We sell inverters to builders of packaging and handling machines, but have no motor of our own for their small axes. We want a synchronous servo motor of shaft height 48, made under contract and sold under our name.

1. Torque: 3 Nm at standstill, 2.8 Nm continuously at 2,000 rpm and 10.5 Nm at peak, from a 600 V DC link. A coasting load may drive it to 6,000 rpm.
2. Mounting: flange 96 mm square, spigot 80 j6 x 3 mm, four holes for M6 on a 100 mm circle. Shaft end 19 k6 x 40 mm without key, centre thread M6. Running accuracy to IEC 60072-1, class N.
3. Belt pull of 500 N at the middle of the shaft end, with a bearing life of 30,000 hours at 2,000 rpm.
4. With its cable outlets facing forward: at most 180 mm behind the mounting face, body inside the flange's square at the sides and below, top at most 160 mm above the flange's lower edge. At most 5.5 kg.
5. Halls at 40 °C with dust and splashes: IP64, no fan.
6. An M23 plug brings power. One RJ45 cable brings 24 V and a 100BASE-TX link, over which the inverter reads shaft position, winding temperature and motor data.
7. A fitter can turn each outlet by hand to the front, a side or the rear without harming its wires.
8. At least 3 mm of air between bare live joints and metal.
9. Smooth creeping: cogging under 2% of standstill torque.
10. Bearings and position sensor can be changed without disturbing the winding.
11. 20,000 a year, at a factory cost of 150 euros or less.
12. The maker is a contract manufacturer of small electromechanical goods. Its press tools free one piece a stroke, and its lathes hold no band closer than 0.021 mm on the spigot.

## Design

**What the machine asks of the motor**

Three cases size it: heat at 3 Nm, magnetic force at 10.5 Nm, and the belt's 500 N on the shaft. The power is modest: 2.8 Nm x 209 rad/s = 586 W. There is no fan, so the winding's heat has to reach the outer skin and the mounting plate by the shortest way.

I choose a rotor 52 mm across with a core 54 mm long. Its volume is 115 cm³, so the mean shear at its surface is 3 / (2 x 0.000115) = 13 kPa at standstill and 46 kPa at peak. That suits strong magnets and surface cooling, and needs no gearing.

**The core is the outer wall**

The usual layout shrinks a round core into an aluminium tube. Inside 96 mm, a tube with a 5 mm wall leaves a core of 86 mm. With slots that reach 38.8 mm from the axis, only about 4 mm of iron remains behind them, with no room for screws. The tube also has to be made and bored, and it adds a joint in the heat's path.

So the laminations go right out to the 96 mm square. A 0.2 mm film of resin and paint seals them. The corners are cut back in flutes, through which the mounting screws are reached. The stack is 56 mm high, nominally 112 sheets of 0.5 mm M400-50A steel. Four M5 x 80 screws clamp it between two castings. At 5 Nm each gives about 5 / (0.2 x 0.005) = 5 kN, and the joint holds 4 x 5,000 x 0.15 x 0.0475 = 142 Nm by friction. Two 4 mm spring pins centre the sheets and earth them through their bare edges. This choice serves the cost aim most.

**Twelve teeth against eight poles**

A distributed winding has to span a pole pitch, about 26 mm at mid-slot. A coil round one tooth spans about 12 mm, so less copper makes heat without making torque, and a needle can wind it in place. I take twelve teeth, each with 50 turns of 0.56 mm wire, and four coils in series per phase.

That gives 61 V at 1000 rpm, so 122 V at rated speed, well inside what a 600 V link supplies. The coasting load sets the number of turns: at 6,000 rpm the winding gives 6 x 61 = 366 V, a peak of 518 V, which stays below the link. With 100 turns of 0.4 mm wire the peak would be 1,035 V, which could wreck the inverter. The price is twice the current: at 0.935 Nm/A, 3 Nm takes 3.2 A. The loss is 3 x 3.2² x 2.17 Ω = 67 W cold, and about 98 W at 140 °C. The wire then carries 13 A/mm², which is high without a fan. It relies on full impregnation and on a mounting plate that takes heat.

Twelve slots and eight poles cog every 15 degrees. Skewed slots would cancel this but hinder the needle. Instead the rotor has three packs, each turned 5 degrees against the last, and 3 x 5 covers the period.

**Keeping 24 magnets on**

Each pack carries eight NdFeB magnets, 3 mm thick, glued between small ribs. Glass tape 0.25 mm thick holds them; unlike a steel sleeve it carries no eddy currents. At 6,000 rpm a row of 44 g at 24.3 mm pulls outward with 422 N in all. The tape's tension is 422 / 2π = 67 N over 4.5 mm², or 15 MPa. Aluminium end plates and rings trap the tape's edges. The free gap to the stator is 0.5 mm.

**A shaft for a belt**

The belt acts 37.5 mm ahead of the front bearing's middle, and the bearings are 98 mm apart. The front one bears 500 x 135.5 / 98 = 691 N and the rear one 191 N. A 6204 rated at 12.7 kN lasts (12,700 / 691)³ million turns, about 52,000 hours at 2,000 rpm. The rear one is a 6202 of 7.65 kN; with the washer's push of at most 103 N it bears 0.56 x 191 + 2.3 x 103 = 344 N, for about 90,000 hours.

Bending at the front bearing is 18.8 Nm, or 24 MPa in 20 mm of C45; trebled for the notch at the step it is 72 MPa, where C45 bears some 250. Between the bearings the shaft bows by less than 0.01 mm, far inside the gap. The rear bearing is fixed, since the position sensor sits beside it. The front one floats against a wave washer of about 90 N, which takes up the stack's tolerance.

**Live joints beside metal**

The coil ends are wrapped on pins, which are soldered into a ring board behind the winding. Bare, its joints would lie too near the casting, so a moulded cover closes over them, with edges that reach down past the board. Film liners stand 3 mm out of each end of the slots. Formers and wedges touch the hot copper and are PPS-GF40.

**Position sensing next to the heat**

An optical encoder would put its electronics behind a hot winding. A resolver has no electronics there. Its eight poles match the motor's. The circuit that reads it sits outside, in a module on top of the motor. A Pt1000 in the winding head reports temperature.

**Two outlets that turn**

The M23 connector and the module swivel side by side on pads of the rear casting. The module's hollow spigot carries the signal wires, and a tolerance ring holds its heading by friction, to slip at about 4 Nm. Its own stops allow 265 degrees, and the module in turn stops the connector, so neither can wind up its wires.

**Castings, sheets and mouldings**

At 20,000 a year, die-cast A380 pays for its tools. Draft and cored pockets suit it, and machining is mostly kept to fits, joint faces and holes. Sheets are stamped, plastic covers and formers moulded, and shaft and end plates turned.

Rotor sheets could come out of the stator's bore, but the press tool frees one piece a stroke. They get a strip of their own, at about 1 kg of steel a motor. Bearings, resolver, connector, plugs, magnets and screws are bought.

**Building it and opening it again**

The stator is wound, connected, impregnated and tested with no lead hanging from it. It goes onto the rear casting, which already holds its bearing, and the front housing clamps it. The rotor enters from the front, then come the flange, circlip and phase plug. The resolver is nulled with direct current in two phases before it is clamped. Connector, module and cover come last.

For service the rotor comes out forward. The rear bearing's clamp plate is 53 mm across and passes the 53.5 mm bore, so the winding stays in place.

**Check**

1. Torque: to be tested. The winding is estimated at 140 °C mean at rated load. Peak torque: missed until the phase plug inside the motor is cleared for it. 10.5 Nm takes 10.5 / 0.935 = 11.2 A, and the plug is rated at 10 A. Its maker must say whether it bears that peak, and for how long, or a stronger one must be found; the model still has the 10 A plug. Overspeed: met by calculation, with 15 MPa in the tape, which bears hundreds, and a peak of 518 V on the 600 V link.
2. Flange, holes and shaft end: met, at 96 mm square, four 6.6 mm holes on 100 mm, and 19.002 to 19.015 mm x 40 with M6. Spigot: met by gauging. The closest band that the lathe holds reaches 0.002 mm too low (79.991 mm against 79.993), so every spigot is gauged and any under 79.993 mm is rejected, at the cost of a few flange castings. Those that pass lie between 79.993 and 80.012 mm, which is j6. Running accuracy: to be tested.
3. Belt pull and fatigue life: met, about 52,000 hours at the front bearing. The life of its grease in the motor's heat is to be tested.
4. Length, height and mass: met, with 162 mm behind the face, top at 141.3 mm over the connector's cap, 4.6 kg. Width: not shown. The body is flush with the flange at 96 mm and so without margin for casting tolerance or paint; it must be drawn narrower by as much.
5. IP64: to be tested. At the shaft only the bearing's own seal keeps dust and water out; if that fails, a seal 25 x 40 must go into the seat that the flange has for it. Running at 40 °C is to be tested with the torque.
6. Plugs: met. The link's protocol must be proved with the inverter. The module is heated by the motor, so its data socket is of a 125 °C grade; I specify the same grade for every part of the circuit on its board, which is not drawn; until it is, no reading over the link is shown.
7. Met for each outlet alone, but not for every pair of headings: with the module facing forward, the connector turns through only 183 degrees, to the front, one side and the rear; the buyer must say whether the other side is needed too. That the short wires bear the twist is to be tested.
8. Air: about 4 mm by estimate, to be measured.
9. Cogging: to be tested.
10. Service: met. The resolver comes out from behind, under the cover.
11. Cost: not costed, which must be done before release. The bare stack, needle-wound coils and castings serve it; the separate rotor strip works against it.
12. Both limits are respected, at the price named under 2 and 11.

design.py (build123d, millimetres) builds the pieces and their assembly, and ends with product, the parts list, where each made piece names the folder of its shop programs. Its other words: bodies: what moves as one, the first standing still; joins: how the copies of a body hold; joints: a tree, each at 0 in the pose drawn; after: joints that move first; holds_by: the pair that keeps a setting, or hand, or load; flexible: thin and springy; stops: copies that meet at the end of a range; cables: drawn only; order: each copy with the way it comes from, and how far; show: about six seconds of the product at work; stands: false if it is held, hung or bolted down; mounted: what a wall, door or bench holds; in_place: wound, tied or threaded where it sits; yearly: how many are made in a year; spec: the ratings, loads, sizes and flows of such a product; turn: leaves its place by turning; drives: what moves each axis; tools: tool points with their payload; tolerances: datums, sizes and fits that matter, by piece. Part 1 of 3:

FILE: design.py
"""Synchronous servo motor of shaft height 48: eight poles, 3 Nm, with resolver, interface module and power connector.

Pieces on the motor's axis are built along z, as seen from the rear, and their z is the station: the distance behind the mounting face.
"""
import math
from functools import cache

from build123d import *


# ---- Stations of the seams
FLANGE_T = 8.5
HOUSING_AT = 20
STACK_AT = 40
SHEET_T = 0.5
STATOR_SHEETS = 112  # nominal: the stack is built to its height, varnish included, within half a sheet, which the wave washer takes up
SHIELD_AT = STACK_AT + STATOR_SHEETS * SHEET_T
COVER_AT = 147
MOTOR_L = 162  # the cover's dome

# ---- Section of the body
SIDE = 96
AXIS_H = SIDE / 2
FLUTE_FLOOR = 30.5
FLUTE_R = 7
EDGE_R = 2.5
NECK_HALF = 47.7  # the castings ahead of the stack
SCALLOP_D = 12.5  # room for the mounting screws
SCALLOP_END = 38
PANEL_DEPTH = 1.2  # the sunk panel on each side
PANEL_EDGE = 17
DRAFT = 1
STOCK = 0.5  # on cast faces that are machined
LEAD_IN = 0.5
FLOOR_R, BLEND_R = 0.5, 2

# ---- Flange: IM B5, spigot 80 j6, holes for M6 on a circle of 100
FLANGE_CORNER_R = 19
FACE_SIDE, FACE_CORNER_R = 89.6, 11.5  # the cast face, before it is turned
BEVEL_DEPTH = 1.2
SPIGOT_D, SPIGOT_H = 80, 3
SPIGOT_BAND = (-0.009, 0.012)  # j6, with 0.002 more under, the closest band that the lathe holds; a gauge rejects what lies under j6
MOUNT_PCD, MOUNT_HOLE = 100, 6.6
RECESS_D, RECESS_DEPTH = 74.5, 8
HUB_D, HUB_RIM_D, HUB_RIM_AT = 52, 45.5, 1  # the rim stands back from a pulley on the shaft's shoulder
SEAL_SEAT_D, SEAL_SEAT_DEPTH = 40, 6.5  # takes a DIN 3760 seal 25 x 40 on IP65 motors
LIP_D = 37
EJECTOR_PCD, EJECTOR_D, EJECTOR_ANGLE = 59, 6.5, 70
FLANGE_WEB, FLANGE_SKIN, NECK_FLOOR = 3.5, 2.1, 7

# ---- Screws and dowels of the body
SCREW_PCD = 95
TIE_ANGLE = 29
FLANGE_SCREW_ANGLE = 90 - TIE_ANGLE
HEAD_ROOM_D, TIE_ROOM_D, TIE_WASHER_D = 11, 9.9, 9
FLANGE_SCREW_SEAT, FLANGE_SCREW_L = 6.5, 25
TIE_SEAT, TIE_L = 30, 80
# Two spring pins run through the stack and press on the bare edge of every sheet: they centre the core and earth it to both castings
DOWEL_D, DOWEL_L, DOWEL_DEPTH, DOWEL_PILOT = 4, 65, 5, 3.8
DOWEL_PCD, DOWEL_ANGLE = 93, 110
CLEAR = {2.5: 2.9, 3: 3.4, 4: 4.5, 5: 5.5}  # clearance holes
NIP = 0.2  # a clamped ring stands so far proud of its seat
PITCH = {2.5: 0.45, 3: 0.5, 4: 0.7, 5: 0.8, 6: 1}

# ---- Pilots and O-rings
BORE_D, COVER_BORE_D = 82, 86
PILOT_L = 5
PLAY, COVER_PLAY = 0.04, 0.16
CORD = 1.5
GROOVE_W, GROOVE_DEPTH = 2, 1.2
FLANGE_RING_D, BODY_RING_D = 79, 83
STACK_GLAND_D = 86.6
ROOM_D, ROOM_END = 83.2, 112.5  # round the winding heads, as cast; the rear shield's draft is milled away up to this station, to clear the star cover

# ---- Stator
TEETH = 12
STATOR_BORE = 53.5
TOOTH_W, TOOTH_TIP = 7.5, 28.3
SLOT_FLOOR, SLOT_MOUTH, SLOT_R, TIP_R = 38.8, 2.6, 0.8, 0.3
RESIN_T = 0.2  # the film of resin and paint on the stack, which seals and fills it
LINER_T, LINER_PROUD, LINER_END = 0.25, 3, 27  # it wraps the teeth's tips and ends in the slot's mouth, 4 of creepage from the wire
WEDGE_WING, WEDGE_BLADE, WEDGE_PLAY = 4.9, 0.8, 0.05  # the wings end so far from a tooth's middle
FORMER_D, FORMER_BORE, FORMER_T, FORMER_H = 81.7, 54.2, 2.5, 9.5
WALL_INNER, WALL_OUTER, CHEEK_W, SADDLE_H = 39.2, 40.3, 11.6, 4.4
TURNS, WIRE_D = 50, 0.56  # 61 V at 1000 rpm, so that 6000 rpm stays below the link's 600 V; 0.935 Nm/A hot, 2.17 ohms a phase
COIL_FROM, COIL_TO, COIL_THIN, COIL_THICK = 29.3, 37.3, 2.9, 4.9
PIN_D, PIN_L, PIN_DEPTH, PIN_AT, PIN_PITCH, PIN_HOLE = 1, 8, 3.5, 38.65, 4.6, 1.3  # two behind each coil, for its ends
BOARD_T = 1.6
STAR_D, STAR_BORE, STAR_LIFT = 80.4, 56, 2  # the wraps of the wire lie under it
STAR_AT = SHIELD_AT + FORMER_H + STAR_LIFT
STAR_TOP = STAR_AT + BOARD_T
REST_W, TAB_W, TAB_ANGLES = 7, 3.5, (15, 135, 225)
HOOD_WALL, HOOD_ROOF, HOOD_ROOM, HOOD_SKIRT, HOOD_COLLAR = 0.85, 1, 1.4, 6, 3.3  # the star cover: over 4 of air from every joint to metal
HOOD_BORE = 54
PHASE_SOCKET, PHASE_SOCKET_AT = (15.6, 8.5, 7.4), 28.2
PHASE_PLUG, PHASE_NOSE, PHASE_PLUG_H = (13.6, 5.5, 4), (13, 5.5, 3.6), 4.6
PHASE_PITCH, PHASE_PINS_AT = 5, 30.3
SENSOR_D, SENSOR_L, SENSOR_R, SENSOR_ANGLE, SENSOR_LEAD_D = 3, 8, 33, 30, 2
WAY_R, WAY_ANGLE, WAY_D, STAR_WAY_D = 34.6, 45, 8, 5.8  # the sensor's way through the web, and through the star board where it has no tracks
DUCT_D, DUCT_END = 7.6, 125
SENSOR_SOCKET, SENSOR_PLUG, SENSOR_NOSE = (4.4, 6, 3.2), (3.8, 4, 2.8), (2.6, 3.5, 2)

# ---- Rotor
POLES, ROWS, SKEW = 8, 3, 5
ROW_SHEETS = 36
ROW_L = ROW_SHEETS * SHEET_T
CORE_AT = STACK_AT + 1
CORE_END = CORE_AT + ROWS * ROW_L
CORE_FLATS = 46
NIB_H, NIB_R, NIB_PLAY = 0.7, 0.25, 0.2  # a rib at each corner places the magnets
CORE_HOLE_D, CORE_HOLE_PCD = 6, 35
SKEW_PIN_D, SKEW_PIN_L, SKEW_PIN_PCD = 3, 40, 30
ROTOR_D, MAGNET_W, MAGNET_L = 52, 16.4, 17.5  # shorter than the shortest pack
BANDAGE_T = 0.25
PLATE_T, PLATE_RIM_D, PLATE_RIM_BORE, PLATE_H = 3, 50, 45, 6.5
RING_L, RING_LIP = 3.6, 0.8
TIGHT = 0.03  # on the ground journal, and under the knurl's crests, which add 0.3

# ---- Shaft: end DIN 748, 19 k6 x 40, with centre hole DIN 332-D M6
END_D, END_L = 19, 40
END_BAND, END_FIT = (0.002, 0.015), 0.01  # k6, and the size in it that is ground
CENTRE_D, CENTRE_THREAD, CENTRE_DEPTH = 9.6, 16, 21
SLEEVE_D = 25  # its face is the shoulder of the shaft's end, backed by bearing and collar
FRONT_BEARING = (20, 47, 14)  # 6204-2RS
REAR_BEARING = (15, 35, 11)  # 6202-2RS
FRONT_BEARING_AT, REAR_BEARING_AT = 10.5, 110
FRONT_BEARING_END = FRONT_BEARING_AT + FRONT_BEARING[2]
REAR_BEARING_END = REAR_BEARING_AT + REAR_BEARING[2]
JOURNAL_FIT = 0.01  # k5 in the bearings; their seats are H6
COLLAR_D, SEAT_D, NECK_D, STUB_D = 27, 22, 20, 12
CLIP_GROOVE_D, CLIP_GROOVE_W, CLIP_T = 14.3, 1.1, 1  # DIN 471, 15 x 1
CLIP_GROOVE_AT = REAR_BEARING_END + CLIP_T - CLIP_GROOVE_W
WAVE_H = 2.2  # free 3.9, 52 N/mm: 77 to 103 N over the stack's tolerance
NUT_D, NUT_PITCH, NUT_H = 10, 1, 8.4
RELIEF_D, RELIEF_W = 8.4, 2
SHAFT_END, REAR_CENTRE_D = 156.5, 4

# ---- Resolver of size 21
RESOLVER_AT, RESOLVER_L, RESOLVER_ROTOR_L = 127, 23, 20
RESOLVER_D, RESOLVER_FLANGE_T, RESOLVER_BODY_D, RESOLVER_ROTOR_D = 52, 4, 48.4, 30
NUT_AT = RESOLVER_AT + RESOLVER_ROTOR_L
STUB_END = NUT_AT - 1.5
CLAMP_AT = RESOLVER_AT + RESOLVER_FLANGE_T
CLAMP_FACE = CLAMP_AT - NIP
CLAMP_PCD, CLAMP_ANGLE = 58.4, -15
SOCKET, PLUG, PLUG_NOSE = (30.5, 10, 10.5), (5, 6, 8), (3.2, 4, 6.2)  # the mouth of the resolver's socket, and the module's plug
GUARD_WALL, GUARD_SKIRT, GUARD_H, GUARD_TOP_D, GUARD_PLAY = 1, 8, 8.8, 28, 0.3
HOOKS, HOOK_W, HOOK_AT, HOOK_CATCH = 3, 4, 7, 0.4  # the guard's hooks, in the groove of the resolver's sleeve

# ---- Rear shield and cover
PARTING_AT, PARTING_STEP = 122, 0.2
SQUARE_END = 133
ROUND_D = 95.4
LUG_EDGE = 10  # each flat of the body runs on as a lug, from its flute to so far past its middle
GROOVE_R, GROOVE_AT, GROOVE_SUNK = 4, -9, 1.8  # along the lugs of both sides
WEB_AT = 119
REAR_HUB_D, REAR_LIP_D = 42, 30
HUB_FACE = REAR_BEARING_AT + NIP
CLAMP_PLATE_D, CLAMP_PLATE_T, CLAMP_PLATE_PCD = 53, 2.66, 44  # it passes the stator's bore when the bearing is changed
EARTH_R, EARTH_ANGLE, EARTH_AT = 33, 150, 116.5
COVER_RIM, COVER_WALL, COVER_INSET, DOME_D, COVER_SCREW_L = 6.5, 3, 0.3, 62, 14
PRY_W, PRY_DEPTH, PRY_FROM, PRY_ANGLES = 8, 2, 44.4, (135, 315)  # notches for a blade
PAD_H = AXIS_H + 1
PAD_SIDE, PAD_CORNER_R = 28, 3

# ---- Power connector: size 1, M23 x 1, flange 28 square with holes on a circle of 32
POWER_AT, POWER_YAW = 110.5, 6.5
POWER_HOLES, POWER_WAY = 22.6, 18  # a driver passes the elbow
POWER_RING_D, POWER_BORE = 20, 14
LEAD_D, BUSH_L, BUSH_GRIP = 1.6, 4, 0.5
RESOLVER_LEAD_D, TWIN_LEAD_D = 2.2, 1.2  # six wires and two, each set in a sleeve
LEAD_PLACES = [(3.4, 2.6), (0, 2.6), (-3.4, 2.6), (0, 5.2)]  # U, V, W and earth in the connector's neck
POWER_AXIS_H, POWER_H, POWER_BODY_D = 30.5, 43.5, 24.5
POWER_BODY_L, POWER_MOUTH, THREAD_D = 24, 43, 23
POWER_FLUTES, POWER_FLUTE_R, POWER_FLUTE_FROM = [(6.7, 11.5), (8.6, 10), (10.1, 8)], 0.8, -1  # along each shoulder of the elbow
THREAD_FROM, THREAD_TO, NOSE_D = 28.5, 37, 22  # three flats break the thread, for a quick-lock plug
POWER_PINS = [(-4.6, 2.4), (0, -1.2), (4.6, 2.4), (4.2, -4.6)]  # U, earth, V, W; the brake's places are empty
POWER_CAP_D, POWER_CAP_L, POWER_CAP_RIM_D, POWER_CAP_RIM_L, POWER_CAP_RIBS = 25.5, 20.5, 27.6, 4.5, 36

# ---- Interface module; its heights count from the base's underside
MODULE_X, MODULE_AT, MODULE_YAW = 28.5, 132.5, 5
FOOT_SIDE, FOOT_T, FOOT_H = 28, 2.5, 5.5
FOOT_HOLES = 21.2
FOOT_PILOT_D, FOOT_PILOT_L, FOOT_GLAND_D = 20, 9.5, 24.4
SWIVEL_D, SWIVEL_BORE, SWIVEL_L, SWIVEL_RING_AT = 14, 8, 16.5, -10.9
SWIVEL_PLAY = 0.08
BOSS_D, BOSS_H = 18.4, 2.2  # the module rests on it
GRIP_AT, GRIP_W, GRIP_H, GRIP_T, GRIP_WAVES, GRIP_SQUEEZE = -6.1, 5, 0.75, 0.25, 14, 0.1  # the tolerance ring that holds the swivel
SWIVEL_RANGE, LUG_SPAN, LUG_R = 265, 30, 12  # a lug under the base meets a stop on the foot
SNAP_WIRE, SNAP_RECESS = 1, 1.5  # DIN 7993 B14, hooped by a recess in the foot's end
MODULE_W, MODULE_FRONT, MODULE_REAR, MODULE_H = 26, 50, 14.5, 38
NOTCH_R, NOTCH_AT = 4.6, (12.3, 11.6)  # room for the foot's screws
MODULE_WALL, BASE_T, BASE_INSET = 2, 2.5, 0.3
DECK_H, DECK_TO, WELL_D = 5, 30, 11.6  # the base is so thick inside, from its tail to past the screws
RIM_AT = BASE_T + 0.3  # the seam holds the sealant, so that the screws bear on the board
CHIN_FROM, CHIN_H = 20, 4
TOE_L, TOE_H, MODULE_BEVEL = 3.5, 2, 1.5  # the seam steps up at the front
FIELD, FIELD_AT, FIELD_DEPTH = (10, 34), -20, 0.4  # the sunk name field
POSTS = [(-6.8, -17), (6.8, -17)]
POST_D, BOARD_AT, MODULE_SCREW_L = 5.6, 12.5, 20
BOARD_W, BOARD_FRONT, BOARD_REAR = 20, 47.3, 6
JACK, JACK_FACE = (16.1, 21.7, 13.5), 55.5  # RJ45, IEC 60603-7; its nose lies in the collar, so that a plug's latch stands free
PEG_D, PEG_PITCH, PEG_AT = 3.2, 11.43, 10.95  # behind the socket's face
SHELL_HOLE, SHELL_PITCH, SHELL_AT = 1.7, 15.5, 14  # the tabs of its screen
HEADER_AT = 2  # the pins of the resolver's header below the board
MOUTH_W, MOUTH_H, MOUTH_AT, MOUTH_L, MOUTH_WALL = 21.6, 26.6, 21.5, 9.5, 1.7  # the collar round the RJ45 socket
LATCH_AT, LATCH_W, LATCH_DEPTH = 3, 2, 0.65  # the hood of a sealed push-pull plug latches in this groove, and seals on the band ahead of it
SEAL_LIP, SEAL_WINDOW = 1.5, (13, 11.4)  # between socket and collar
SEAL_GRIP, SEAL_SQUEEZE = 0.1, 0.6  # on its thin sides, and above and below the socket, where it is thick
CAP_WALL, CAP_L, CAP_GRIP, CAP_BEAD = 1.5, 11, 0.2, 0.3
EAR_D, EAR_OUT = 26, 1.9

LABEL, LABEL_R, LABEL_AT = (38.5, 26.5, 0.1), 1.5, (2, 55)


def polar(radius, angle):
    return (radius * math.cos(math.radians(angle)), radius * math.sin(math.radians(angle)))


def circle_of(pcd, count, start=0):
    return [polar(pcd / 2, start + 360 * k / count) for k in range(count)]


def square_of(pitch, x=0, y=0):
    return [(x + i * pitch / 2, y + j * pitch / 2) for i, j in ((1, 1), (-1, 1), (-1, -1), (1, -1))]


def turned(points, angle):
    c, s = polar(1, angle)
    return [(x * c - y * s, x * s + y * c, *rest) for x, y, *rest in points]


def lean(length, angle=DRAFT):
    return abs(length) * math.tan(math.radians(angle))


MOUNT_HOLES = circle_of(MOUNT_PCD, 4, 45)
TIES = circle_of(SCREW_PCD, 4, TIE_ANGLE)
FLANGE_SCREWS = circle_of(SCREW_PCD, 4, FLANGE_SCREW_ANGLE)
DOWELS = circle_of(DOWEL_PCD, 2, DOWEL_ANGLE)
PLATE_SCREWS = circle_of(CLAMP_PLATE_PCD, 3, 90)
CLAMPS = circle_of(CLAMP_PCD, 3, CLAMP_ANGLE)
COVER_SCREWS = [polar(46.4, 74.5), *FLANGE_SCREWS[1:]]  # the upper one stands clear of the pedestal's core
EARTH = polar(EARTH_R, EARTH_ANGLE)
WAY = polar(WAY_R, WAY_ANGLE)
COIL_PINS = [turned([(PIN_AT, -PIN_PITCH / 2), (PIN_AT, PIN_PITCH / 2)], 360 * k / TEETH) for k in range(TEETH)]  # start and end of each coil
PHASE_PINS = [(k * PHASE_PITCH, PHASE_PINS_AT) for k in (1, 0, -1)]  # U, V, W
POWER_SCREWS = square_of(POWER_HOLES, 0, POWER_AT)  # x and station
FOOT_SCREWS = square_of(FOOT_HOLES, MODULE_X, MODULE_AT)
COVER_TIP = COVER_AT - PILOT_L
UP = (Align.CENTER, Align.CENTER, Align.MIN)
FLANGE_THREAD = FLANGE_SCREW_SEAT + FLANGE_SCREW_L - HOUSING_AT + 1.5
TAPPED = {"tie": 15, "plate": 7.5, "clamp": 8.5, "cover": 9, "pad": 6.5, "column": 7.5}  # depths of the blind threads


# ---- Shared sketches and features
def outline(points, plane=Plane.XY):
    """A polygon; a third number rounds that corner."""
    with BuildSketch(plane) as sketch:
        Polygon(*[p[:2] for p in points], align=None)
        for x, y, radius in (p for p in points if len(p) > 2):
            fillet(sketch.vertices().sort_by_distance((x, y, 0))[0], radius)
    return sketch.sketch


def section(*points):
    """Half the section of a round feature, as (radius, z)."""
    return outline(points, Plane.XZ)


def tapered(sketch, start, end, angle=DRAFT):
    """A flat sketch drawn from one height to another, narrowing by its draft."""
    base = Plane((0, 0, start), z_dir=(0, 0, end - start))
    prism = Solid.extrude(Pos(0, 0, start) * sketch.face(), (0, 0, end - start))
    return prism.draft(prism.faces().sort_by(Axis.Z)[1:-1], base, angle)


def cored(sketch, start, end, angle=DRAFT):
    """A pocket's core, rounded where it forms the floor."""
    core = tapered(sketch, start, end, angle)
    return core.fillet(FLOOR_R, core.edges().group_by(Axis.Z)[0 if end < start else -1])


def pin(d, start, end, angle=2):
    """A drafted boss or core pin, d across at its start."""
    return Solid.revolve(section((0, start), (d / 2, start), (d / 2 - lean(end - start, angle), end), (0, end)).face(), 360, Axis.Z)


def drill_depth(thread, depth):
    return depth + 2 * PITCH[thread]


def tapped(thread, depth):
    """A blind tapped hole that goes down from z = 0, with its run-out and the point of a 140 degree drill."""
    core, end = (thread - PITCH[thread]) / 2, drill_depth(thread, depth)
    return Solid.revolve(section((0, 0), (thread / 2, 0), (thread / 2, -depth), (core, -depth), (core, -end), (0, -end - lean(core, 20))).face(), 360, Axis.Z)


def fluted(half=AXIS_H, inset=0):
    """Corners of the body's section."""
    half, floor = half - inset, FLUTE_FLOOR - inset
    corner = [(half, floor, EDGE_R - inset), (floor, floor, FLUTE_R + inset), (floor, half, EDGE_R - inset)]
    return [p for k in range(4) for p in turned(corner, 90 * k)]


def rounded_box(width, length, radius, x=0, y=0):
    return outline([(x + i * width / 2, y + j * length / 2, radius) for i, j in ((1, 1), (-1, 1), (-1, -1), (1, -1))])


def panel_cuts(mouth, floor):
    """The sunk panels of both sides, open toward the seam."""
    inner = NECK_HALF - PANEL_DEPTH
    shape = [(inner, -PANEL_EDGE, 1), (inner + 6, -PANEL_EDGE - 3), (inner + 6, 35), (inner, 35)]
    return [tapered(outline(turned(shape, angle)), mouth, floor) for angle in (0, 180)]


def rear_outline(inset=0):
    """The round end of the motor, with a lug for each of the cover's screws."""
    half = AXIS_H - inset
    lug = [(30, -FLUTE_FLOOR + inset), (half, -FLUTE_FLOOR + inset, EDGE_R), (half, LUG_EDGE - 1, 2), (half - 4, LUG_EDGE + 3)]
    with BuildSketch() as sketch:
        Circle(ROUND_D / 2 - inset)
        with PolarLocations(0, 4):
            add(outline(lug))
        with Locations(COVER_SCREWS[0]):
            Circle(4 - inset)
        with Locations(*[(side * (half + GROOVE_R - GROOVE_SUNK), side * GROOVE_AT) for side in (-1, 1)]):
            Circle(GROOVE_R, mode=Mode.SUBTRACT)
    return sketch.sketch


def wedge_cores(mouth, floor, sides=(-1, 1), quarters=range(4)):
    """Pockets in a joint face, between the bore's wall and the flats, which keep the walls even beside the screws"""
    wedge = [(45.9, 12.8, 1), (42.5, 12.8, 1), (40.4, 18.3, 1), (45.9, 18.3, 1)]
    return [cored(outline(turned([(x, side * y, r) for x, y, r in wedge], 90 * k)), mouth, floor, 0.8) for side in sides for k in quarters]


def pilot_section(bore, play, root, way):
    """Outside of a pilot with its O-ring groove, from its root to its tip."""
    r = (bore - play) / 2
    floor, first = bore / 2 - GROOVE_DEPTH, (PILOT_L - GROOVE_W) / 2 - 0.2
    steps = [(r, 0), (r, first), (floor, first), (floor, first + GROOVE_W), (r, first + GROOVE_W), (r, PILOT_L - LEAD_IN), (r - LEAD_IN, PILOT_L)]
    return [(radius, root + way * z) for radius, z in steps]


PILOT_RING_AT = PILOT_L / 2 - 0.2


# ---- Flange shield
def neck_cores():
    """Pockets behind each flat, from the joint face down to the flange"""
    cores = []
    for k in range(4):
        outer = NECK_HALF - FLANGE_SKIN - (0 if k % 2 else PANEL_DEPTH / 2)
        with BuildSketch() as sketch:
            add(outline(turned([(30, -18), (outer, -18), (outer, 26.5), (30, 26.5)], 90 * k)))
            Circle(BORE_D / 2 + STOCK, mode=Mode.SUBTRACT)
            fillet(sketch.vertices(), 1)
        cores.append(cored(sketch.sketch, HOUSING_AT + STOCK, NECK_FLOOR))
    return cores + [Pos(*p) * pin(3.6, HOUSING_AT + STOCK, NECK_FLOOR + 2, 1.5) for p in circle_of(87, 4, 54.5)]


@cache
def cast_flange_shield():
    hub, rim, mouth = HUB_D / 2, HUB_RIM_D / 2, RECESS_D / 2
    floor, tip = RECESS_DEPTH + FLANGE_WEB, HOUSING_AT + PILOT_L + STOCK
    seat = FRONT_BEARING[1] / 2 - STOCK
    shrunk = lean(FLANGE_T - BEVEL_DEPTH)
    with BuildPart() as part:
        add(tapered(outline(fluted(NECK_HALF)), FLANGE_T, HOUSING_AT + STOCK))
        add(panel_cuts(HOUSING_AT + STOCK, FLANGE_T), mode=Mode.SUBTRACT)
        with Locations(*MOUNT_HOLES):
            add(pin(SCALLOP_D + 0.4, HOUSING_AT + STOCK, FLANGE_T, DRAFT), mode=Mode.SUBTRACT)
        add(tapered(rounded_box(SIDE, SIDE, FLANGE_CORNER_R), FLANGE_T, BEVEL_DEPTH))
        loft([Pos(0, 0, BEVEL_DEPTH) * rounded_box(SIDE - 2 * shrunk, SIDE - 2 * shrunk, FLANGE_CORNER_R - shrunk),
              Pos(0, 0, -STOCK) * rounded_box(FACE_SIDE, FACE_SIDE, FACE_CORNER_R)], ruled=True)
        add(pin(SPIGOT_D + 2 * STOCK + 0.2, -STOCK, -SPIGOT_H - STOCK))
        add(pin(BORE_D + 2 * STOCK, HOUSING_AT + STOCK, tip))
        # the recess round the hub, and the core of the seal's seat
        revolve(section((0, -5), (mouth + 0.1, -5), (mouth - 0.6, RECESS_DEPTH, 1.5), (hub + 0.3, RECESS_DEPTH, 1), (hub - 0.3, 2.5, 1.8), (rim + 0.2, 2.5, 0.5), (rim, HUB_RIM_AT - STOCK),
                        (SEAL_SEAT_D / 2 - STOCK, HUB_RIM_AT - STOCK), (SEAL_SEAT_D / 2 - STOCK - 0.3, SEAL_SEAT_DEPTH - STOCK), (LIP_D / 2 - STOCK, SEAL_SEAT_DEPTH - STOCK),
                        (LIP_D / 2 - STOCK - 0.2, FRONT_BEARING_AT), (0, FRONT_BEARING_AT)), Axis.Z, mode=Mode.SUBTRACT)
        # the bearing's core and the ribbed pocket behind the web
        add(pin(2 * seat, tip, FRONT_BEARING_AT - WAVE_H + STOCK, DRAFT), mode=Mode.SUBTRACT)
        revolve(section((hub + 1.2, tip), (hub + 1.8, floor, 1.5), (mouth - 0.3, floor, 1.5), (mouth + 0.3, tip)), Axis.Z, mode=Mode.SUBTRACT)
        with PolarLocations((hub + mouth) / 2 + 0.5, 4, 45):
            add(tapered(rounded_box(mouth - hub, 3, 0.5), floor - 1, HOUSING_AT, 2))
        add(neck_cores(), mode=Mode.SUBTRACT)
        with Locations(*MOUNT_HOLES):
            add(pin(MOUNT_HOLE - 2 * STOCK + 0.3, -STOCK, FLANGE_T, 1.5), mode=Mode.SUBTRACT)
        with Locations(*FLANGE_SCREWS):
            add(pin(HEAD_ROOM_D - 2 * STOCK + 0.3, -STOCK, FLANGE_SCREW_SEAT - STOCK), mode=Mode.SUBTRACT)
            add(pin(CLEAR[5] - 2 * STOCK + 0.3, FLANGE_SCREW_SEAT - STOCK, HOUSING_AT + STOCK, DRAFT), mode=Mode.SUBTRACT)
        # ejector pads, and their notches in the hub's rim
        with PolarLocations(EJECTOR_PCD / 2, 4, EJECTOR_ANGLE):
            add(pin(EJECTOR_D, RECESS_DEPTH + 0.2, RECESS_DEPTH - 0.8, 10))
            add(pin(EJECTOR_D - 2.5, RECESS_DEPTH - 0.8, RECESS_DEPTH - 0.4, 10), mode=Mode.SUBTRACT)
        with PolarLocations(rim + 1.7, 4, EJECTOR_ANGLE):
            add(pin(5.4, -0.5, 3.1, 8), mode=Mode.SUBTRACT)
    return part.part


def make_flange_shield():
    spigot, seal, seat = SPIGOT_D / 2, SEAL_SEAT_D / 2, FRONT_BEARING[1] / 2
    spring, tip = FRONT_BEARING_AT - WAVE_H, HOUSING_AT + PILOT_L
    with BuildPart() as part:
        add(cast_flange_shield())
        revolve(section((70, -5), (70, 0), (spigot, 0), (spigot, LEAD_IN - SPIGOT_H), (spigot - LEAD_IN, -SPIGOT_H), (30, -SPIGOT_H), (30, HUB_RIM_AT), (seal + 0.8, HUB_RIM_AT), (seal, HUB_RIM_AT + 0.8),
                        (seal, SEAL_SEAT_DEPTH), (LIP_D / 2, SEAL_SEAT_DEPTH), (LIP_D / 2, spring), (seat, spring), (seat, tip - LEAD_IN), (seat + LEAD_IN, tip),
                        *pilot_section(BORE_D, PLAY, HOUSING_AT, 1)[::-1], (70, HOUSING_AT), (70, 30), (0, 30), (0, -5)), Axis.Z, mode=Mode.SUBTRACT)
        with BuildSketch():
            with Locations(*MOUNT_HOLES):
                Circle(MOUNT_HOLE / 2)
            with Locations(*FLANGE_SCREWS):
                Circle(CLEAR[5] / 2)
        extrude(amount=HOUSING_AT, mode=Mode.SUBTRACT)
        with BuildSketch():
            with Locations(*FLANGE_SCREWS):
                Circle(HEAD_ROOM_D / 2)
        extrude(amount=FLANGE_SCREW_SEAT, mode=Mode.SUBTRACT)
    return part.part


# ---- Front housing, over the front winding head
def housing_cores():
    rear = STACK_AT + STOCK
    pins = [Pos(*p) * pin(DOWEL_PILOT - 0.5, rear, TIE_SEAT + 1, 1.5) for p in DOWELS]
    return pins + wedge_cores(rear, TIE_SEAT + 2.5, quarters=(0, 2)) + wedge_cores(rear, HOUSING_AT + PILOT_L, [-1], (1, 3))


@cache
def cast_front_housing():
    front, rear = HOUSING_AT - STOCK, STACK_AT + STOCK
    x, y, r = *TIES[0], TIE_ROOM_D / 2
    pocket = [(x - r, y - r, r), (x + 12, y - r), (x + 12, y + 12), (x - r, y + 12)]
    with BuildPart() as part:
        add(tapered(outline(fluted(NECK_HALF)), SCALLOP_END, front))
        with Locations(*MOUNT_HOLES):
            add(pin(SCALLOP_D + 0.6, front, SCALLOP_END, DRAFT), mode=Mode.SUBTRACT)
        add(panel_cuts(front, TIE_SEAT), mode=Mode.SUBTRACT)
        for k in range(4):
            add(tapered(outline(turned(pocket, 90 * k)), front, TIE_SEAT), mode=Mode.SUBTRACT)
        add(tapered(outline(fluted()), rear, SCALLOP_END))
        add(pin(ROOM_D, rear, HOUSING_AT + PILOT_L + 1, DRAFT), mode=Mode.SUBTRACT)
        add(pin(BORE_D - 2 * STOCK + 0.2, HOUSING_AT + PILOT_L + 1, front, DRAFT), mode=Mode.SUBTRACT)
        add(housing_cores(), mode=Mode.SUBTRACT)
        with Locations(*TIES):
            add(pin(CLEAR[5] - 0.6, rear, TIE_SEAT, 1.5), mode=Mode.SUBTRACT)
        with Locations(*FLANGE_SCREWS):
            add(pin(5 - PITCH[5] - 0.55, rear, front, 0.8), mode=Mode.SUBTRACT)
    return part.part


def make_front_housing():
    bore, gland = BORE_D / 2, STACK_GLAND_D / 2
    with BuildPart() as part:
        add(cast_front_housing())
        revolve(section((0, 15), (70, 15), (70, HOUSING_AT), (bore + LEAD_IN, HOUSING_AT), (bore, HOUSING_AT + 1), (bore, STACK_AT - GROOVE_DEPTH), (gland, STACK_AT - GROOVE_DEPTH),
                        (gland, STACK_AT), (70, STACK_AT), (70, 45), (0, 45)), Axis.Z, mode=Mode.SUBTRACT)
        with BuildSketch(Plane.XY.offset(HOUSING_AT)):
            with Locations(*TIES):
                Circle(CLEAR[5] / 2)
            with Locations(*FLANGE_SCREWS):
                Circle((5 - PITCH[5]) / 2)
        extrude(amount=STACK_AT - HOUSING_AT, mode=Mode.SUBTRACT)
        with Locations(*[(x, y, HOUSING_AT) for x, y in FLANGE_SCREWS]):  # M5
            Cylinder(2.5, FLANGE_THREAD, align=UP, mode=Mode.SUBTRACT)
        with Locations(*[(x, y, STACK_AT) for x, y in DOWELS]):
            Hole(DOWEL_D / 2, DOWEL_DEPTH)
            Hole(DOWEL_PILOT / 2, DOWEL_DEPTH + 1.5)
    return part.part


# ---- Stator
def slot_corners(inset=0):
    """One side of a slot that lies along x: the end of the tooth's tip, its root, and the corner at the yoke."""
    half = 180 / TEETH
    c, s = polar(1, half)
    tip, flank = TOOTH_TIP + inset, TOOTH_W / 2 + inset
    lip = (tip * s - SLOT_MOUTH / 2 + inset) / c
    return turned([(tip, -lip, TIP_R + inset), (tip, -flank, SLOT_R - inset), ((SLOT_FLOOR - inset - flank * s) / c, -flank, SLOT_R - inset)], half)


def both_sides(points):
    return points + [(x, -y, *rest) for x, y, *rest in points[::-1]]


def slot(start=STATOR_BORE / 2 - 1.5, inset=0):
    return both_sides([(start, SLOT_MOUTH / 2 - inset), *slot_corners(inset)])


SLOT_ANGLES = [(k + 0.5) * 360 / TEETH for k in range(TEETH)]


def make_stator_sheet():
    with BuildPart() as part:
        with BuildSketch():
            add(outline(fluted(inset=RESIN_T)))
            Circle(STATOR_BORE / 2, mode=Mode.SUBTRACT)
            with PolarLocations(0, TEETH, SLOT_ANGLES[0]):
                add(outline(slot()), mode=Mode.SUBTRACT)
            with Locations(*TIES):
                Circle(CLEAR[5] / 2, mode=Mode.SUBTRACT)
            with Locations(*DOWELS):
                Circle(DOWEL_D / 2, mode=Mode.SUBTRACT)
        extrude(amount=SHEET_T)
    return part.part


def make_resin():
    with BuildPart() as part:
        with BuildSketch():
            add(outline(fluted()))
            add(outline(fluted(inset=RESIN_T)), mode=Mode.SUBTRACT)
        extrude(amount=SHIELD_AT - STACK_AT)
    return part.part


LINER_L = SHIELD_AT - STACK_AT + 2 * LINER_PROUD


def make_slot_liner():
    with BuildPart() as part:
        extrude(outline(slot(LINER_END) + slot(LINER_END, LINER_T)[::-1]), LINER_L, dir=(0, 0, 1))
    return part.part


def wedge_corners():
    """A nose in the slot's mouth, a wing on each lip of the liner, and a blade between the two phases of the slot."""
    half = 180 / TEETH
    c, s = polar(1, half)
    under, over = TOOTH_TIP + LINER_T + WEDGE_PLAY, COIL_FROM - WEDGE_PLAY
    nose, blade = SLOT_MOUTH / 2 - LINER_T - WEDGE_PLAY, WEDGE_BLADE / 2
    wing = turned([(under, -WEDGE_WING), (over, -WEDGE_WING)], half)
    return both_sides([(LINER_END, nose), ((under - nose * s) / c, nose), *wing, ((over - blade * s) / c, blade), (SLOT_FLOOR - LINER_T - WEDGE_PLAY, blade)])


def make_slot_wedge():
    with BuildPart() as part:
        extrude(outline(wedge_corners()), LINER_L, dir=(0, 0, 1))
    return part.part


WALL_LEAN = lean(FORMER_H - FORMER_T, 0.75)


def wall_piece(angle, width):
    """A length of the former's wall, at its top."""
    inner, outer = WALL_INNER + WALL_LEAN, WALL_OUTER - WALL_LEAN
    with BuildSketch() as sketch:
        Circle(outer)
        Circle(inner, mode=Mode.SUBTRACT)
        add(outline(turned([(0, -width / 2), (50, -width / 2), (50, width / 2), (0, width / 2)], angle)), mode=Mode.INTERSECT)
    return sketch.sketch


def former_slots():
    """They widen toward the stack."""
    return [Rot(0, 0, a) * tapered(outline(slot()), FORMER_T, 0, -DRAFT) for a in SLOT_ANGLES]


def make_coil_former():
    inner, seat, tooth = FORMER_BORE / 2, TOOTH_W / 2 - 0.05, TOOTH_W / 2 - 0.1
    cheek = both_sides([(inner, CHEEK_W / 2), (TOOTH_TIP, CHEEK_W / 2), (TOOTH_TIP, tooth), (COIL_FROM, tooth)])
    post = both_sides([(COIL_TO, tooth), (WALL_INNER + 0.6, tooth)])
    saddle = outline([(-seat, FORMER_T), (seat, FORMER_T), (seat, SADDLE_H, 1.4), (-seat, SADDLE_H, 1.4)], Plane.YZ.offset(TOOTH_TIP - 0.5))
    with BuildPart() as part:
        revolve(section((inner - lean(FORMER_T), 0), (FORMER_D / 2, 0), (FORMER_D / 2 - lean(FORMER_T), FORMER_T), (inner, FORMER_T)), Axis.Z)
        add(former_slots(), mode=Mode.SUBTRACT)
        revolve(section((WALL_INNER, FORMER_T), (WALL_OUTER, FORMER_T), (WALL_OUTER - WALL_LEAN, FORMER_H), (WALL_INNER + WALL_LEAN, FORMER_H)), Axis.Z)
        # over each tooth a saddle, a cheek that keeps the coil off the wedges, and a post for its two pins
        with PolarLocations(0, TEETH):
            add(Solid.extrude(saddle.face(), (COIL_TO + 1 - TOOTH_TIP, 0, 0)))
            add(tapered(outline(cheek), FORMER_T, FORMER_H))
            add(tapered(outline(post), FORMER_T, FORMER_H))
        with Locations(*[(x, y, FORMER_H) for pins in COIL_PINS for x, y in pins]):
            Hole(PIN_D / 2, PIN_DEPTH)
        for angle in TAB_ANGLES:  # uneven, so that the star board fits one way only
            for width, height in ((REST_W, STAR_LIFT), (TAB_W, STAR_LIFT + BOARD_T)):
                add(tapered(wall_piece(angle, width), FORMER_H, FORMER_H + height, 0.7))
    return part.part


COIL_INSIDE = (TOOTH_W + 2 * LINER_T, SHIELD_AT - STACK_AT + 2 * SADDLE_H)


def make_coil():
    """The room that the turns fill round a tooth that points along x."""
    width, length = COIL_INSIDE
    with BuildPart() as part:
        for x, build in ((COIL_FROM, COIL_THIN), (COIL_TO, COIL_THICK)):
            with BuildSketch(Plane.YZ.offset(x)):
                RectangleRounded(width + 2 * build, length + 2 * build, 1.4 + build)
        loft(ruled=True)
        with BuildSketch(Plane.YZ):
            RectangleRounded(width, length, 1.4)
        extrude(amount=SLOT_FLOOR, mode=Mode.SUBTRACT)
    return part.part


STAR_NOTCH = (WALL_INNER - 0.2, TAB_W + 0.4)  # radius of its floor, width


def make_star_board():
    with BuildPart() as part:
        with BuildSketch():
            Circle(STAR_D / 2)
            Circle(STAR_BORE / 2, mode=Mode.SUBTRACT)
            with Locations(WAY):
                Circle(STAR_WAY_D / 2, mode=Mode.SUBTRACT)
            with Locations(*PHASE_PINS, *[p for pins in COIL_PINS for p in pins]):
                Circle(PIN_HOLE / 2, mode=Mode.SUBTRACT)
            for angle in TAB_ANGLES:
                with PolarLocations(STAR_NOTCH[0], 1, angle):
                    Rectangle(4, STAR_NOTCH[1], align=(Align.MIN, Align.CENTER), mode=Mode.SUBTRACT)
        extrude(amount=BOARD_T)
    return part.part


DUCT_H = DUCT_END - STAR_TOP


def duct_core():
    """It narrows to the seat of the sensor's socket."""
    grow = 2 * lean(DUCT_H - SENSOR_SOCKET[1] / 2, 0.5)
    return Pos(*WAY) * tapered(rounded_box(SENSOR_SOCKET[0] + grow, SENSOR_SOCKET[2] + grow, 0.6), 0, DUCT_H, 0.5)


def make_star_cover():
    """It lies on the star board at z = 0, with a skirt over the former's wall, a collar in the board's bore and a duct through the shield's web."""
    skirt, collar, top = WALL_OUTER + 0.05, HOOD_BORE / 2, HOOD_ROOM + HOOD_ROOF
    width, depth, _ = PHASE_SOCKET
    with BuildPart() as part:
        revolve(section((skirt + 0.08, -HOOD_SKIRT), (skirt + HOOD_WALL + 0.08, -HOOD_SKIRT), (skirt + HOOD_WALL, top, 0.8), (collar + 0.06, top, 0.5), (collar, -HOOD_COLLAR),
                        (collar + HOOD_WALL, -HOOD_COLLAR), (collar + HOOD_WALL + 0.05, 0), (collar + 1.8, 0), (collar + 1.85, HOOD_ROOM, 0.3), (skirt, HOOD_ROOM, 0.3)), Axis.Z)
        with Locations(WAY):
            add(pin(DUCT_D, top, DUCT_H, DRAFT))
        chamfer(part.edges().group_by(Axis.Z)[-1], LEAD_IN)
        add(duct_core(), mode=Mode.SUBTRACT)
        with Locations((0, PHASE_SOCKET_AT + depth / 2)):
            Box(width + 0.4, depth + 0.4, top, align=UP, mode=Mode.SUBTRACT)
    return part.part


# ---- Rear shield
TOP = Plane((0, PAD_H, 0), x_dir=(1, 0, 0), z_dir=(0, 1, 0))  # the pads' face; its y is minus the station
PEDESTAL_FLOOR, SKIN = 24, 1.9


def pad_cores():
    """The ways down from the connector and from the module, and a pocket beside the pedestal"""
    beside = cored(rounded_box(7, 10, 1.5, MODULE_X - PAD_SIDE / 2 - 3.6, 2.2 - MODULE_AT), STOCK, -4, 3)
    return [TOP.location * core for core in (Pos(0, -POWER_AT) * pin(POWER_WAY - 2 * STOCK + 0.2, STOCK, -10), beside,
                                             Pos(MODULE_X, -MODULE_AT) * pin(FOOT_PILOT_D - 2 * STOCK, STOCK, PEDESTAL_FLOOR - PAD_H, 1.5))]


def corner_pocket(inner, start, side, quarter):
    """The room in a corner of the section, from so far along its flat, outside a round wall."""
    with BuildSketch() as sketch:
        add(outline(turned([(x, side * y) for x, y in ((30, start), (AXIS_H - SKIN, start), (AXIS_H - SKIN, FLUTE_FLOOR - SKIN), (30, FLUTE_FLOOR - SKIN))], 90 * quarter)))
        Circle(inner, mode=Mode.SUBTRACT)
        fillet(sketch.vertices(), 1.5)
    return sketch.sketch


def stack_side_cores():
    """The upper pocket ends short of the pedestal"""
    mouth, lead = SHIELD_AT - STOCK, SHIELD_AT + TAPPED["tie"]
    pins = [Pos(*p) * pin(5 - PITCH[5] - 0.3, mouth, lead + 1, 1.5) for p in TIES] + [Pos(*p) * pin(DOWEL_PILOT - 0.4, mouth, lead - 2.5, DRAFT) for p in DOWELS]
    pockets = [cored(corner_pocket(STACK_GLAND_D / 2 + 1.2, 15, -1, k), mouth, WEB_AT - 1 if k == 1 else SQUARE_END - 2, 0.8) for k in range(4)]
    return pins + pockets + wedge_cores(mouth, WEB_AT - 1, [1], (0, 2))


def cover_side_cores():
    """For the cover's screws, and in the end of the square body behind the tie screws"""
    mouth, floor = COVER_AT + STOCK, WEB_AT - 3
    pins = [Pos(*p) * pin(4 - PITCH[4] - 0.5, mouth, COVER_AT - TAPPED["cover"], DRAFT) for p in COVER_SCREWS]
    pockets = [cored(corner_pocket(ROUND_D / 2, 21, 1, k), SQUARE_END, floor, 0.8) for k in (1, 2, 3)]
    beside = rounded_box(AXIS_H - SKIN - MODULE_X - PAD_SIDE / 2, 7.6, 1.2, (AXIS_H - SKIN + MODULE_X + PAD_SIDE / 2) / 2, FLUTE_FLOOR - SKIN - 3.8)
    return pins + pockets + [cored(beside, SQUARE_END, floor + 1, 0.8)]


def pedestal_blend():
    """The cove round the pedestal's foot, on the flute's floor."""
    floor, side = FLUTE_FLOOR - PARTING_STEP - 0.15, PAD_SIDE - 0.3
    with BuildPart() as part:
        with Locations(TOP.location * Pos(MODULE_X, -MODULE_AT, floor - PAD_H)):
            Box(side + 2 * BLEND_R + 1.4, side + 2 * BLEND_R + 1.4, 1, align=(Align.CENTER, Align.CENTER, Align.MAX))
            add(Solid.extrude(rounded_box(side, side, PAD_CORNER_R).face(), (0, 0, 5)))
        fillet(part.faces().filter_by(Axis.Y).sort_by(Axis.Y)[1].inner_wires()[0].edges(), BLEND_R + 0.5)
        split(bisect_by=Plane.XY.offset(SQUARE_END), keep=Keep.BOTTOM)
    return part.part


@cache
def cast_rear_shield():
    front, rear, top = SHIELD_AT - STOCK, COVER_AT + STOCK, PAD_H + STOCK
    bore, hub, seat = COVER_BORE_D / 2 - STOCK + 0.1, REAR_HUB_D / 2, REAR_BEARING[1] / 2 - STOCK
    ring, nose, boss = RESOLVER_D / 2, HUB_FACE - STOCK, CLAMP_FACE + STOCK
    half, slope = PAD_SIDE / 2, lean(MODULE_AT + PAD_SIDE / 2 - PARTING_AT)
    with BuildPart() as part:
        add(tapered(outline(fluted()), PARTING_AT, front, 0.75))
        add(tapered(outline(fluted(inset=PARTING_STEP)), PARTING_AT, SQUARE_END, 0.75))
        add(tapered(rear_outline(PARTING_STEP), PARTING_AT, rear, 0.75))
        # the connector's pad and the module's pedestal
        plan = [(-half, front + 0.6, 2), (half + 1, front + 0.6, 2), (half + 1.4, PARTING_AT), (half + 1, POWER_AT + half + 0.5), (-half - 0.3, POWER_AT + half + 0.5, 2), (-half - 0.4, PARTING_AT)]
        extrude(outline(plan, Plane.XZ.offset(-top)), 4, dir=(0, -1, 0))
        plan = [(-half, -half, PAD_CORNER_R), (half, -half, PAD_CORNER_R), (half + 0.05, PARTING_AT - MODULE_AT), (half - slope, half, PAD_CORNER_R), (slope - half, half, PAD_CORNER_R), (-half - 0.05, PARTING_AT - MODULE_AT)]
        extrude(outline([(MODULE_X + x, MODULE_AT + z, *rest) for x, z, *rest in plan], Plane.XZ.offset(-top)), top - 17, dir=(0, -1, 0))
        add(pedestal_blend())
        # the winding's room with the bearing's hub, and the resolver's room with its seat
        revolve(section((0, front), (ROOM_D / 2, front), (ROOM_D / 2 - 0.4, WEB_AT, 1.5), (hub + 0.4, WEB_AT, 1.5), (hub, nose), (seat, nose), (seat - 0.2, REAR_BEARING_END - STOCK),
                        (REAR_LIP_D / 2 - 0.2, REAR_BEARING_END - STOCK), (REAR_LIP_D / 2 - 0.3, PARTING_AT), (0, PARTING_AT)), Axis.Z, mode=Mode.SUBTRACT)
        revolve(section((0, rear), (bore, rear), (bore - 0.5, PARTING_AT, 1.5), (ring + 3.3, PARTING_AT, 1), (ring + 2.9, boss), (ring - STOCK, boss),
                        (ring - STOCK - 0.2, RESOLVER_AT + STOCK), (ring - 1.8, RESOLVER_AT + STOCK), (ring - 2, PARTING_AT + 2, 1), (REAR_LIP_D / 2 - 0.2, PARTING_AT + 2),
                        (REAR_LIP_D / 2 - 0.3, PARTING_AT), (0, PARTING_AT)), Axis.Z, mode=Mode.SUBTRACT)
        with Locations(*PLATE_SCREWS):
            add(pin(7.6, WEB_AT + 1, nose))
        with Locations(EARTH):
            add(pin(9.4, WEB_AT + 1, EARTH_AT, 3))
        with Locations(*CLAMPS):
            add(pin(7.4, PARTING_AT - 1, boss))
        add(pad_cores() + stack_side_cores() + cover_side_cores(), mode=Mode.SUBTRACT)
    return part.part

def make_rear_shield():
    bore, gland, seat, ring = COVER_BORE_D / 2, STACK_GLAND_D / 2, REAR_BEARING[1] / 2, RESOLVER_D / 2
    with BuildPart() as part:
        add(cast_rear_shield())
        revolve(section((0, 90), (70, 90), (70, SHIELD_AT), (gland, SHIELD_AT), (gland, SHIELD_AT + GROOVE_DEPTH), (gland - 3, SHIELD_AT + GROOVE_DEPTH), (gland - 3, HUB_FACE),
                        (seat + LEAD_IN, HUB_FACE), (seat, HUB_FACE + LEAD_IN), (seat, REAR_BEARING_END), (0, REAR_BEARING_END)), Axis.Z, mode=Mode.SUBTRACT)
        revolve(section((0, 155), (70, 155), (70, COVER_AT), (bore + LEAD_IN, COVER_AT), (bore, COVER_AT - 1), (bore, COVER_TIP - 1), (0, COVER_TIP - 1)), Axis.Z, mode=Mode.SUBTRACT)
        revolve(section((ROOM_D / 2 - 2, SHIELD_AT), (ROOM_D / 2, SHIELD_AT), (ROOM_D / 2, ROOM_END), (ROOM_D / 2 - 2, ROOM_END)), Axis.Z, mode=Mode.SUBTRACT)
        with Locations((0, 0, RESOLVER_AT)):
            Cylinder(ring, RESOLVER_FLANGE_T + 1, align=UP, mode=Mode.SUBTRACT)
        with Locations((0, 0, CLAMP_FACE)):
            Cylinder(ring + 3.5, 1, align=UP, mode=Mode.SUBTRACT)
        with Locations(*[(x, y, CLAMP_FACE) for x, y in CLAMPS]):
            Cylinder(4.5, 1, align=UP, mode=Mode.SUBTRACT)
            add(tapped(3, TAPPED["clamp"]), mode=Mode.SUBTRACT)
        with Locations(*[(x, y, COVER_AT) for x, y in COVER_SCREWS]):
            add(tapped(4, TAPPED["cover"]), mode=Mode.SUBTRACT)
        for thread, depth, places, z in ((5, TAPPED["tie"], TIES, SHIELD_AT), (3, TAPPED["plate"], PLATE_SCREWS, HUB_FACE)):
            with Locations(*[Location((x, y, z), (180, 0, 0)) for x, y in places]):
                add(tapped(thread, depth), mode=Mode.SUBTRACT)
        with Locations(*[(x, y, SHIELD_AT) for x, y in DOWELS]):
            Cylinder(DOWEL_D / 2, DOWEL_DEPTH, align=UP, mode=Mode.SUBTRACT)
            Cylinder(DOWEL_PILOT / 2, DOWEL_DEPTH + 1.5, align=UP, mode=Mode.SUBTRACT)
        for (x, y), d in ((EARTH, 4), (WAY, WAY_D)):
            with Locations((x, y, EARTH_AT)):
                Cylinder(d / 2, 9, align=UP, mode=Mode.SUBTRACT)
        # the pads: faced, bored and tapped from above
        with Locations(TOP):
            with Locations((0, -MODULE_AT)):
                Box(120, 120, 5, align=UP, mode=Mode.SUBTRACT)
            with Locations((0, -POWER_AT)):
                Hole(POWER_WAY / 2, 10)
            with Locations((MODULE_X, -MODULE_AT)):
                Hole(FOOT_PILOT_D / 2, FOOT_PILOT_L + 1)
                Hole(FOOT_GLAND_D / 2, GROOVE_DEPTH)
            with Locations(*[(x, -z) for x, z in POWER_SCREWS + FOOT_SCREWS]):
                add(tapped(3, TAPPED["pad"]), mode=Mode.SUBTRACT)
    return part.part


# ---- Rear cover
def pry_notches():
    return [Rot(0, 0, a) * cored(rounded_box(8, PRY_W, 1.5, PRY_FROM + 4), COVER_AT - STOCK, COVER_AT + PRY_DEPTH, 5) for a in PRY_ANGLES]


@cache
def cast_rear_cover():
    rim, tip, dome = COVER_AT + COVER_RIM, COVER_TIP - STOCK, DOME_D / 2
    inner = COVER_BORE_D / 2 - 4
    with BuildPart() as part:
        add(tapered(rear_outline(COVER_INSET), COVER_AT - STOCK, rim, 1.5))
        revolve(section((0, rim - 1), (dome + 3, rim - 1), (dome + 3, rim), (dome, rim, BLEND_R), (dome - 0.6, MOTOR_L, 3), (0, MOTOR_L)), Axis.Z)
        add(pin(COVER_BORE_D + 2 * STOCK + 0.3, COVER_AT - STOCK, tip))
        revolve(section((0, tip), (inner, tip), (inner - 0.5, rim - COVER_WALL, 1.5), (dome - COVER_WALL, rim - COVER_WALL, 1.5), (dome - COVER_WALL - 0.5, MOTOR_L - 2.5, 1.5), (0, MOTOR_L - 2.5)),
                Axis.Z, mode=Mode.SUBTRACT)
        add(pry_notches(), mode=Mode.SUBTRACT)
    return part.part


def make_rear_cover():
    with BuildPart() as part:
        add(cast_rear_cover())
        revolve(section((0, 135), (60, 135), (60, COVER_AT), *pilot_section(COVER_BORE_D, COVER_PLAY, COVER_AT, -1), (0, COVER_TIP)), Axis.Z, mode=Mode.SUBTRACT)
        with Locations(*[(x, y, COVER_AT) for x, y in COVER_SCREWS]):
            Cylinder(CLEAR[4] / 2, COVER_RIM, align=UP, mode=Mode.SUBTRACT)
    return part.part


def make_clamp_plate():
    with BuildPart() as part:
        with BuildSketch():
            Circle(CLAMP_PLATE_D / 2)
            Circle(REAR_LIP_D / 2, mode=Mode.SUBTRACT)
            with Locations(*PLATE_SCREWS):
                Circle(CLEAR[3] / 2, mode=Mode.SUBTRACT)
        extrude(amount=CLAMP_PLATE_T)
    return part.part


GUARD_R = (RESOLVER_BODY_D + GUARD_PLAY) / 2
HOOK_ANGLES = [360 * k / HOOKS for k in range(HOOKS)]


def guard_slits():
    """They free an arm for each hook."""
    return [Rot(0, 0, a) * tapered(rounded_box(6, 1.2, 0.2, GUARD_R, side * (HOOK_W / 2 + 1.7)), -GUARD_SKIRT, 0) for a in HOOK_ANGLES for side in (-1, 1)]


def guard_windows():
    """The mould reaches the back of each hook through them."""
    return [Rot(0, 0, a) * tapered(rounded_box(2.4, HOOK_W + 0.5, 0.2, GUARD_R - 0.95), 4, 0.65 - HOOK_AT, 0.6) for a in HOOK_ANGLES]


def make_resolver_guard():
    inner, top, tip = GUARD_R, GUARD_TOP_D / 2, RESOLVER_BODY_D / 2 - HOOK_CATCH
    hook = outline([(inner + 0.4, -GUARD_SKIRT), (inner, -GUARD_SKIRT), (tip, -HOOK_AT - 0.1), (tip, 0.1 - HOOK_AT), (tip + 0.55, 0.65 - HOOK_AT), (inner + 0.4, 0.65 - HOOK_AT)], Plane.XZ)
    with BuildPart() as part:
        revolve(section((inner + 0.1, -GUARD_SKIRT), (inner + GUARD_WALL + 0.1, -GUARD_SKIRT), (inner + GUARD_WALL, 1.2, 1), (top, GUARD_H, 2), (0, GUARD_H), (0, GUARD_H - GUARD_WALL),
                        (top - 0.4, GUARD_H - GUARD_WALL, 1), (inner - 1.05, 0.6), (inner - 1, 0), (inner, 0)), Axis.Z)
        with PolarLocations(0, HOOKS):
            add(Solid.extrude(Pos(0, -HOOK_W / 2) * hook.face(), (0, HOOK_W, 0)))
        add(guard_slits() + guard_windows(), mode=Mode.SUBTRACT)
    return part.part


# ---- Rotor
def shaft_steps():
    """Diameter, start and end of each step, from the output end. The rotor's seat has a straight knurl, which is drawn plain"""
    return [(END_D + END_FIT, -END_L, 0), (FRONT_BEARING[0] + JOURNAL_FIT, 0, FRONT_BEARING_END), (COLLAR_D, FRONT_BEARING_END, CORE_AT - PLATE_T), (SEAT_D, CORE_AT - PLATE_T, CORE_END + PLATE_T + 1),
            (NECK_D, CORE_END + PLATE_T + 1, REAR_BEARING_AT), (REAR_BEARING[0] + JOURNAL_FIT, REAR_BEARING_AT, RESOLVER_AT), (STUB_D, RESOLVER_AT, STUB_END), (NUT_D, STUB_END, SHAFT_END)]


SHAFT_CHAMFERS = (1, 0.3, 0.3, 0.6, 0.3, 0.4, 0.4, 0.8)  # on each step's edge that is further from the collar
CENTRE_CONE = (CENTRE_D - 6) / 2 / math.tan(math.radians(30))


def make_shaft():
    points = []
    for k, ((d, start, end), c) in enumerate(zip(shaft_steps(), SHAFT_CHAMFERS)):
        points += [(d / 2 - c, start), (d / 2, start + c)] if k <= 2 else [(d / 2, start)]
        points += [(d / 2, end - c), (d / 2 - c, end)] if k >= 2 else [(d / 2, end)]
    with BuildPart() as part:
        revolve(section((0, -END_L), *points, (0, SHAFT_END)), Axis.Z)
        for d, start, width in ((CLIP_GROOVE_D, CLIP_GROOVE_AT, CLIP_GROOVE_W), (RELIEF_D, STUB_END, RELIEF_W)):
            revolve(section((d / 2, start), (10, start), (10, start + width), (d / 2, start + width)), Axis.Z, mode=Mode.SUBTRACT)
        centre = [(0, 0), (CENTRE_D / 2, 0), (3, CENTRE_CONE), (3, CENTRE_THREAD), (2.5, CENTRE_THREAD), (2.5, CENTRE_DEPTH), (0, CENTRE_DEPTH + lean(2.5, 20))]
        revolve(section(*[(r, z - END_L) for r, z in centre]), Axis.Z, mode=Mode.SUBTRACT)
        revolve(section((0, SHAFT_END), (REAR_CENTRE_D / 2, SHAFT_END), (0, SHAFT_END - lean(REAR_CENTRE_D / 2, 60))), Axis.Z, mode=Mode.SUBTRACT)
    return part.part


SLEEVE_L = FRONT_BEARING_AT
SLEEVE_BORE = FRONT_BEARING[0] + JOURNAL_FIT - TIGHT


def make_shaft_sleeve():
    bore, outer = SLEEVE_BORE / 2, SLEEVE_D / 2
    with BuildPart() as part:
        revolve(section((bore + 0.4, 0), (outer - 1, 0), (outer, 1.5), (outer, SLEEVE_L), (bore + 0.4, SLEEVE_L), (bore, SLEEVE_L - 0.4), (bore, 0.4)), Axis.Z)
    return part.part


def core_corners():
    flat, side = CORE_FLATS / 2, (MAGNET_W + NIB_PLAY) / 2
    seat = both_sides([(flat + NIB_H, -side, NIB_R), (flat, -side, NIB_R)])
    return [p for k in range(POLES) for p in turned(seat, 360 * k / POLES)]


def pack_angle(row):
    """Each pack is turned by whole poles and by its skew, which brings its own pair of holes onto the two pins."""
    return SKEW * (row - 1) - 360 / POLES * row


CORE_HOLES = circle_of(CORE_HOLE_PCD, POLES)
SKEW_PINS = circle_of(SKEW_PIN_PCD, 2, 180 / POLES)
SKEW_HOLES = [p for row in range(ROWS) for p in turned(SKEW_PINS, -pack_angle(row))]


def make_rotor_sheet():
    with BuildPart() as part:
        with BuildSketch():
            add(outline(core_corners()))
            Circle((SEAT_D - TIGHT) / 2, mode=Mode.SUBTRACT)
            with Locations(*CORE_HOLES):
                Circle(CORE_HOLE_D / 2, mode=Mode.SUBTRACT)
            with Locations(*SKEW_HOLES):
                Circle(SKEW_PIN_D / 2, mode=Mode.SUBTRACT)
        extrude(amount=SHEET_T)
    return part.part


def make_magnet():
    with BuildPart() as part:
        with BuildSketch():
            Circle(ROTOR_D / 2)
            with Locations((CORE_FLATS / 2, 0)):
                RectangleRounded(5, MAGNET_W, NIB_R, align=(Align.MIN, Align.CENTER), mode=Mode.INTERSECT)
        extrude(amount=MAGNET_L / 2, both=True)
    return part.part


RIM_FROM = PLATE_H + RING_LIP - RING_L - 1.2  # where the end plate's cone meets its rim


def make_end_plate():
    bore, rim, inner = (SEAT_D - TIGHT) / 2, PLATE_RIM_D / 2, PLATE_RIM_BORE / 2
    with BuildPart() as part:
        revolve(section((bore, 0.4), (bore + 0.4, 0), (ROTOR_D / 2, 0), (ROTOR_D / 2, RIM_FROM - 1), (rim, RIM_FROM), (rim, PLATE_H), (inner, PLATE_H), (inner, PLATE_T), (bore + 0.4, PLATE_T), (bore, PLATE_T - 0.4)), Axis.Z)
    return part.part


def make_securing_ring():
    inner, outer = PLATE_RIM_D / 2 + BANDAGE_T, ROTOR_D / 2 + BANDAGE_T
    with BuildPart() as part:
        revolve(section((inner + 0.3, RING_LIP - RING_L), (outer, RING_LIP - RING_L), (outer, RING_LIP), (PLATE_RIM_BORE / 2, RING_LIP), (PLATE_RIM_BORE / 2, 0), (inner, 0), (inner, RING_LIP - RING_L + 0.3)), Axis.Z)
    return part.part
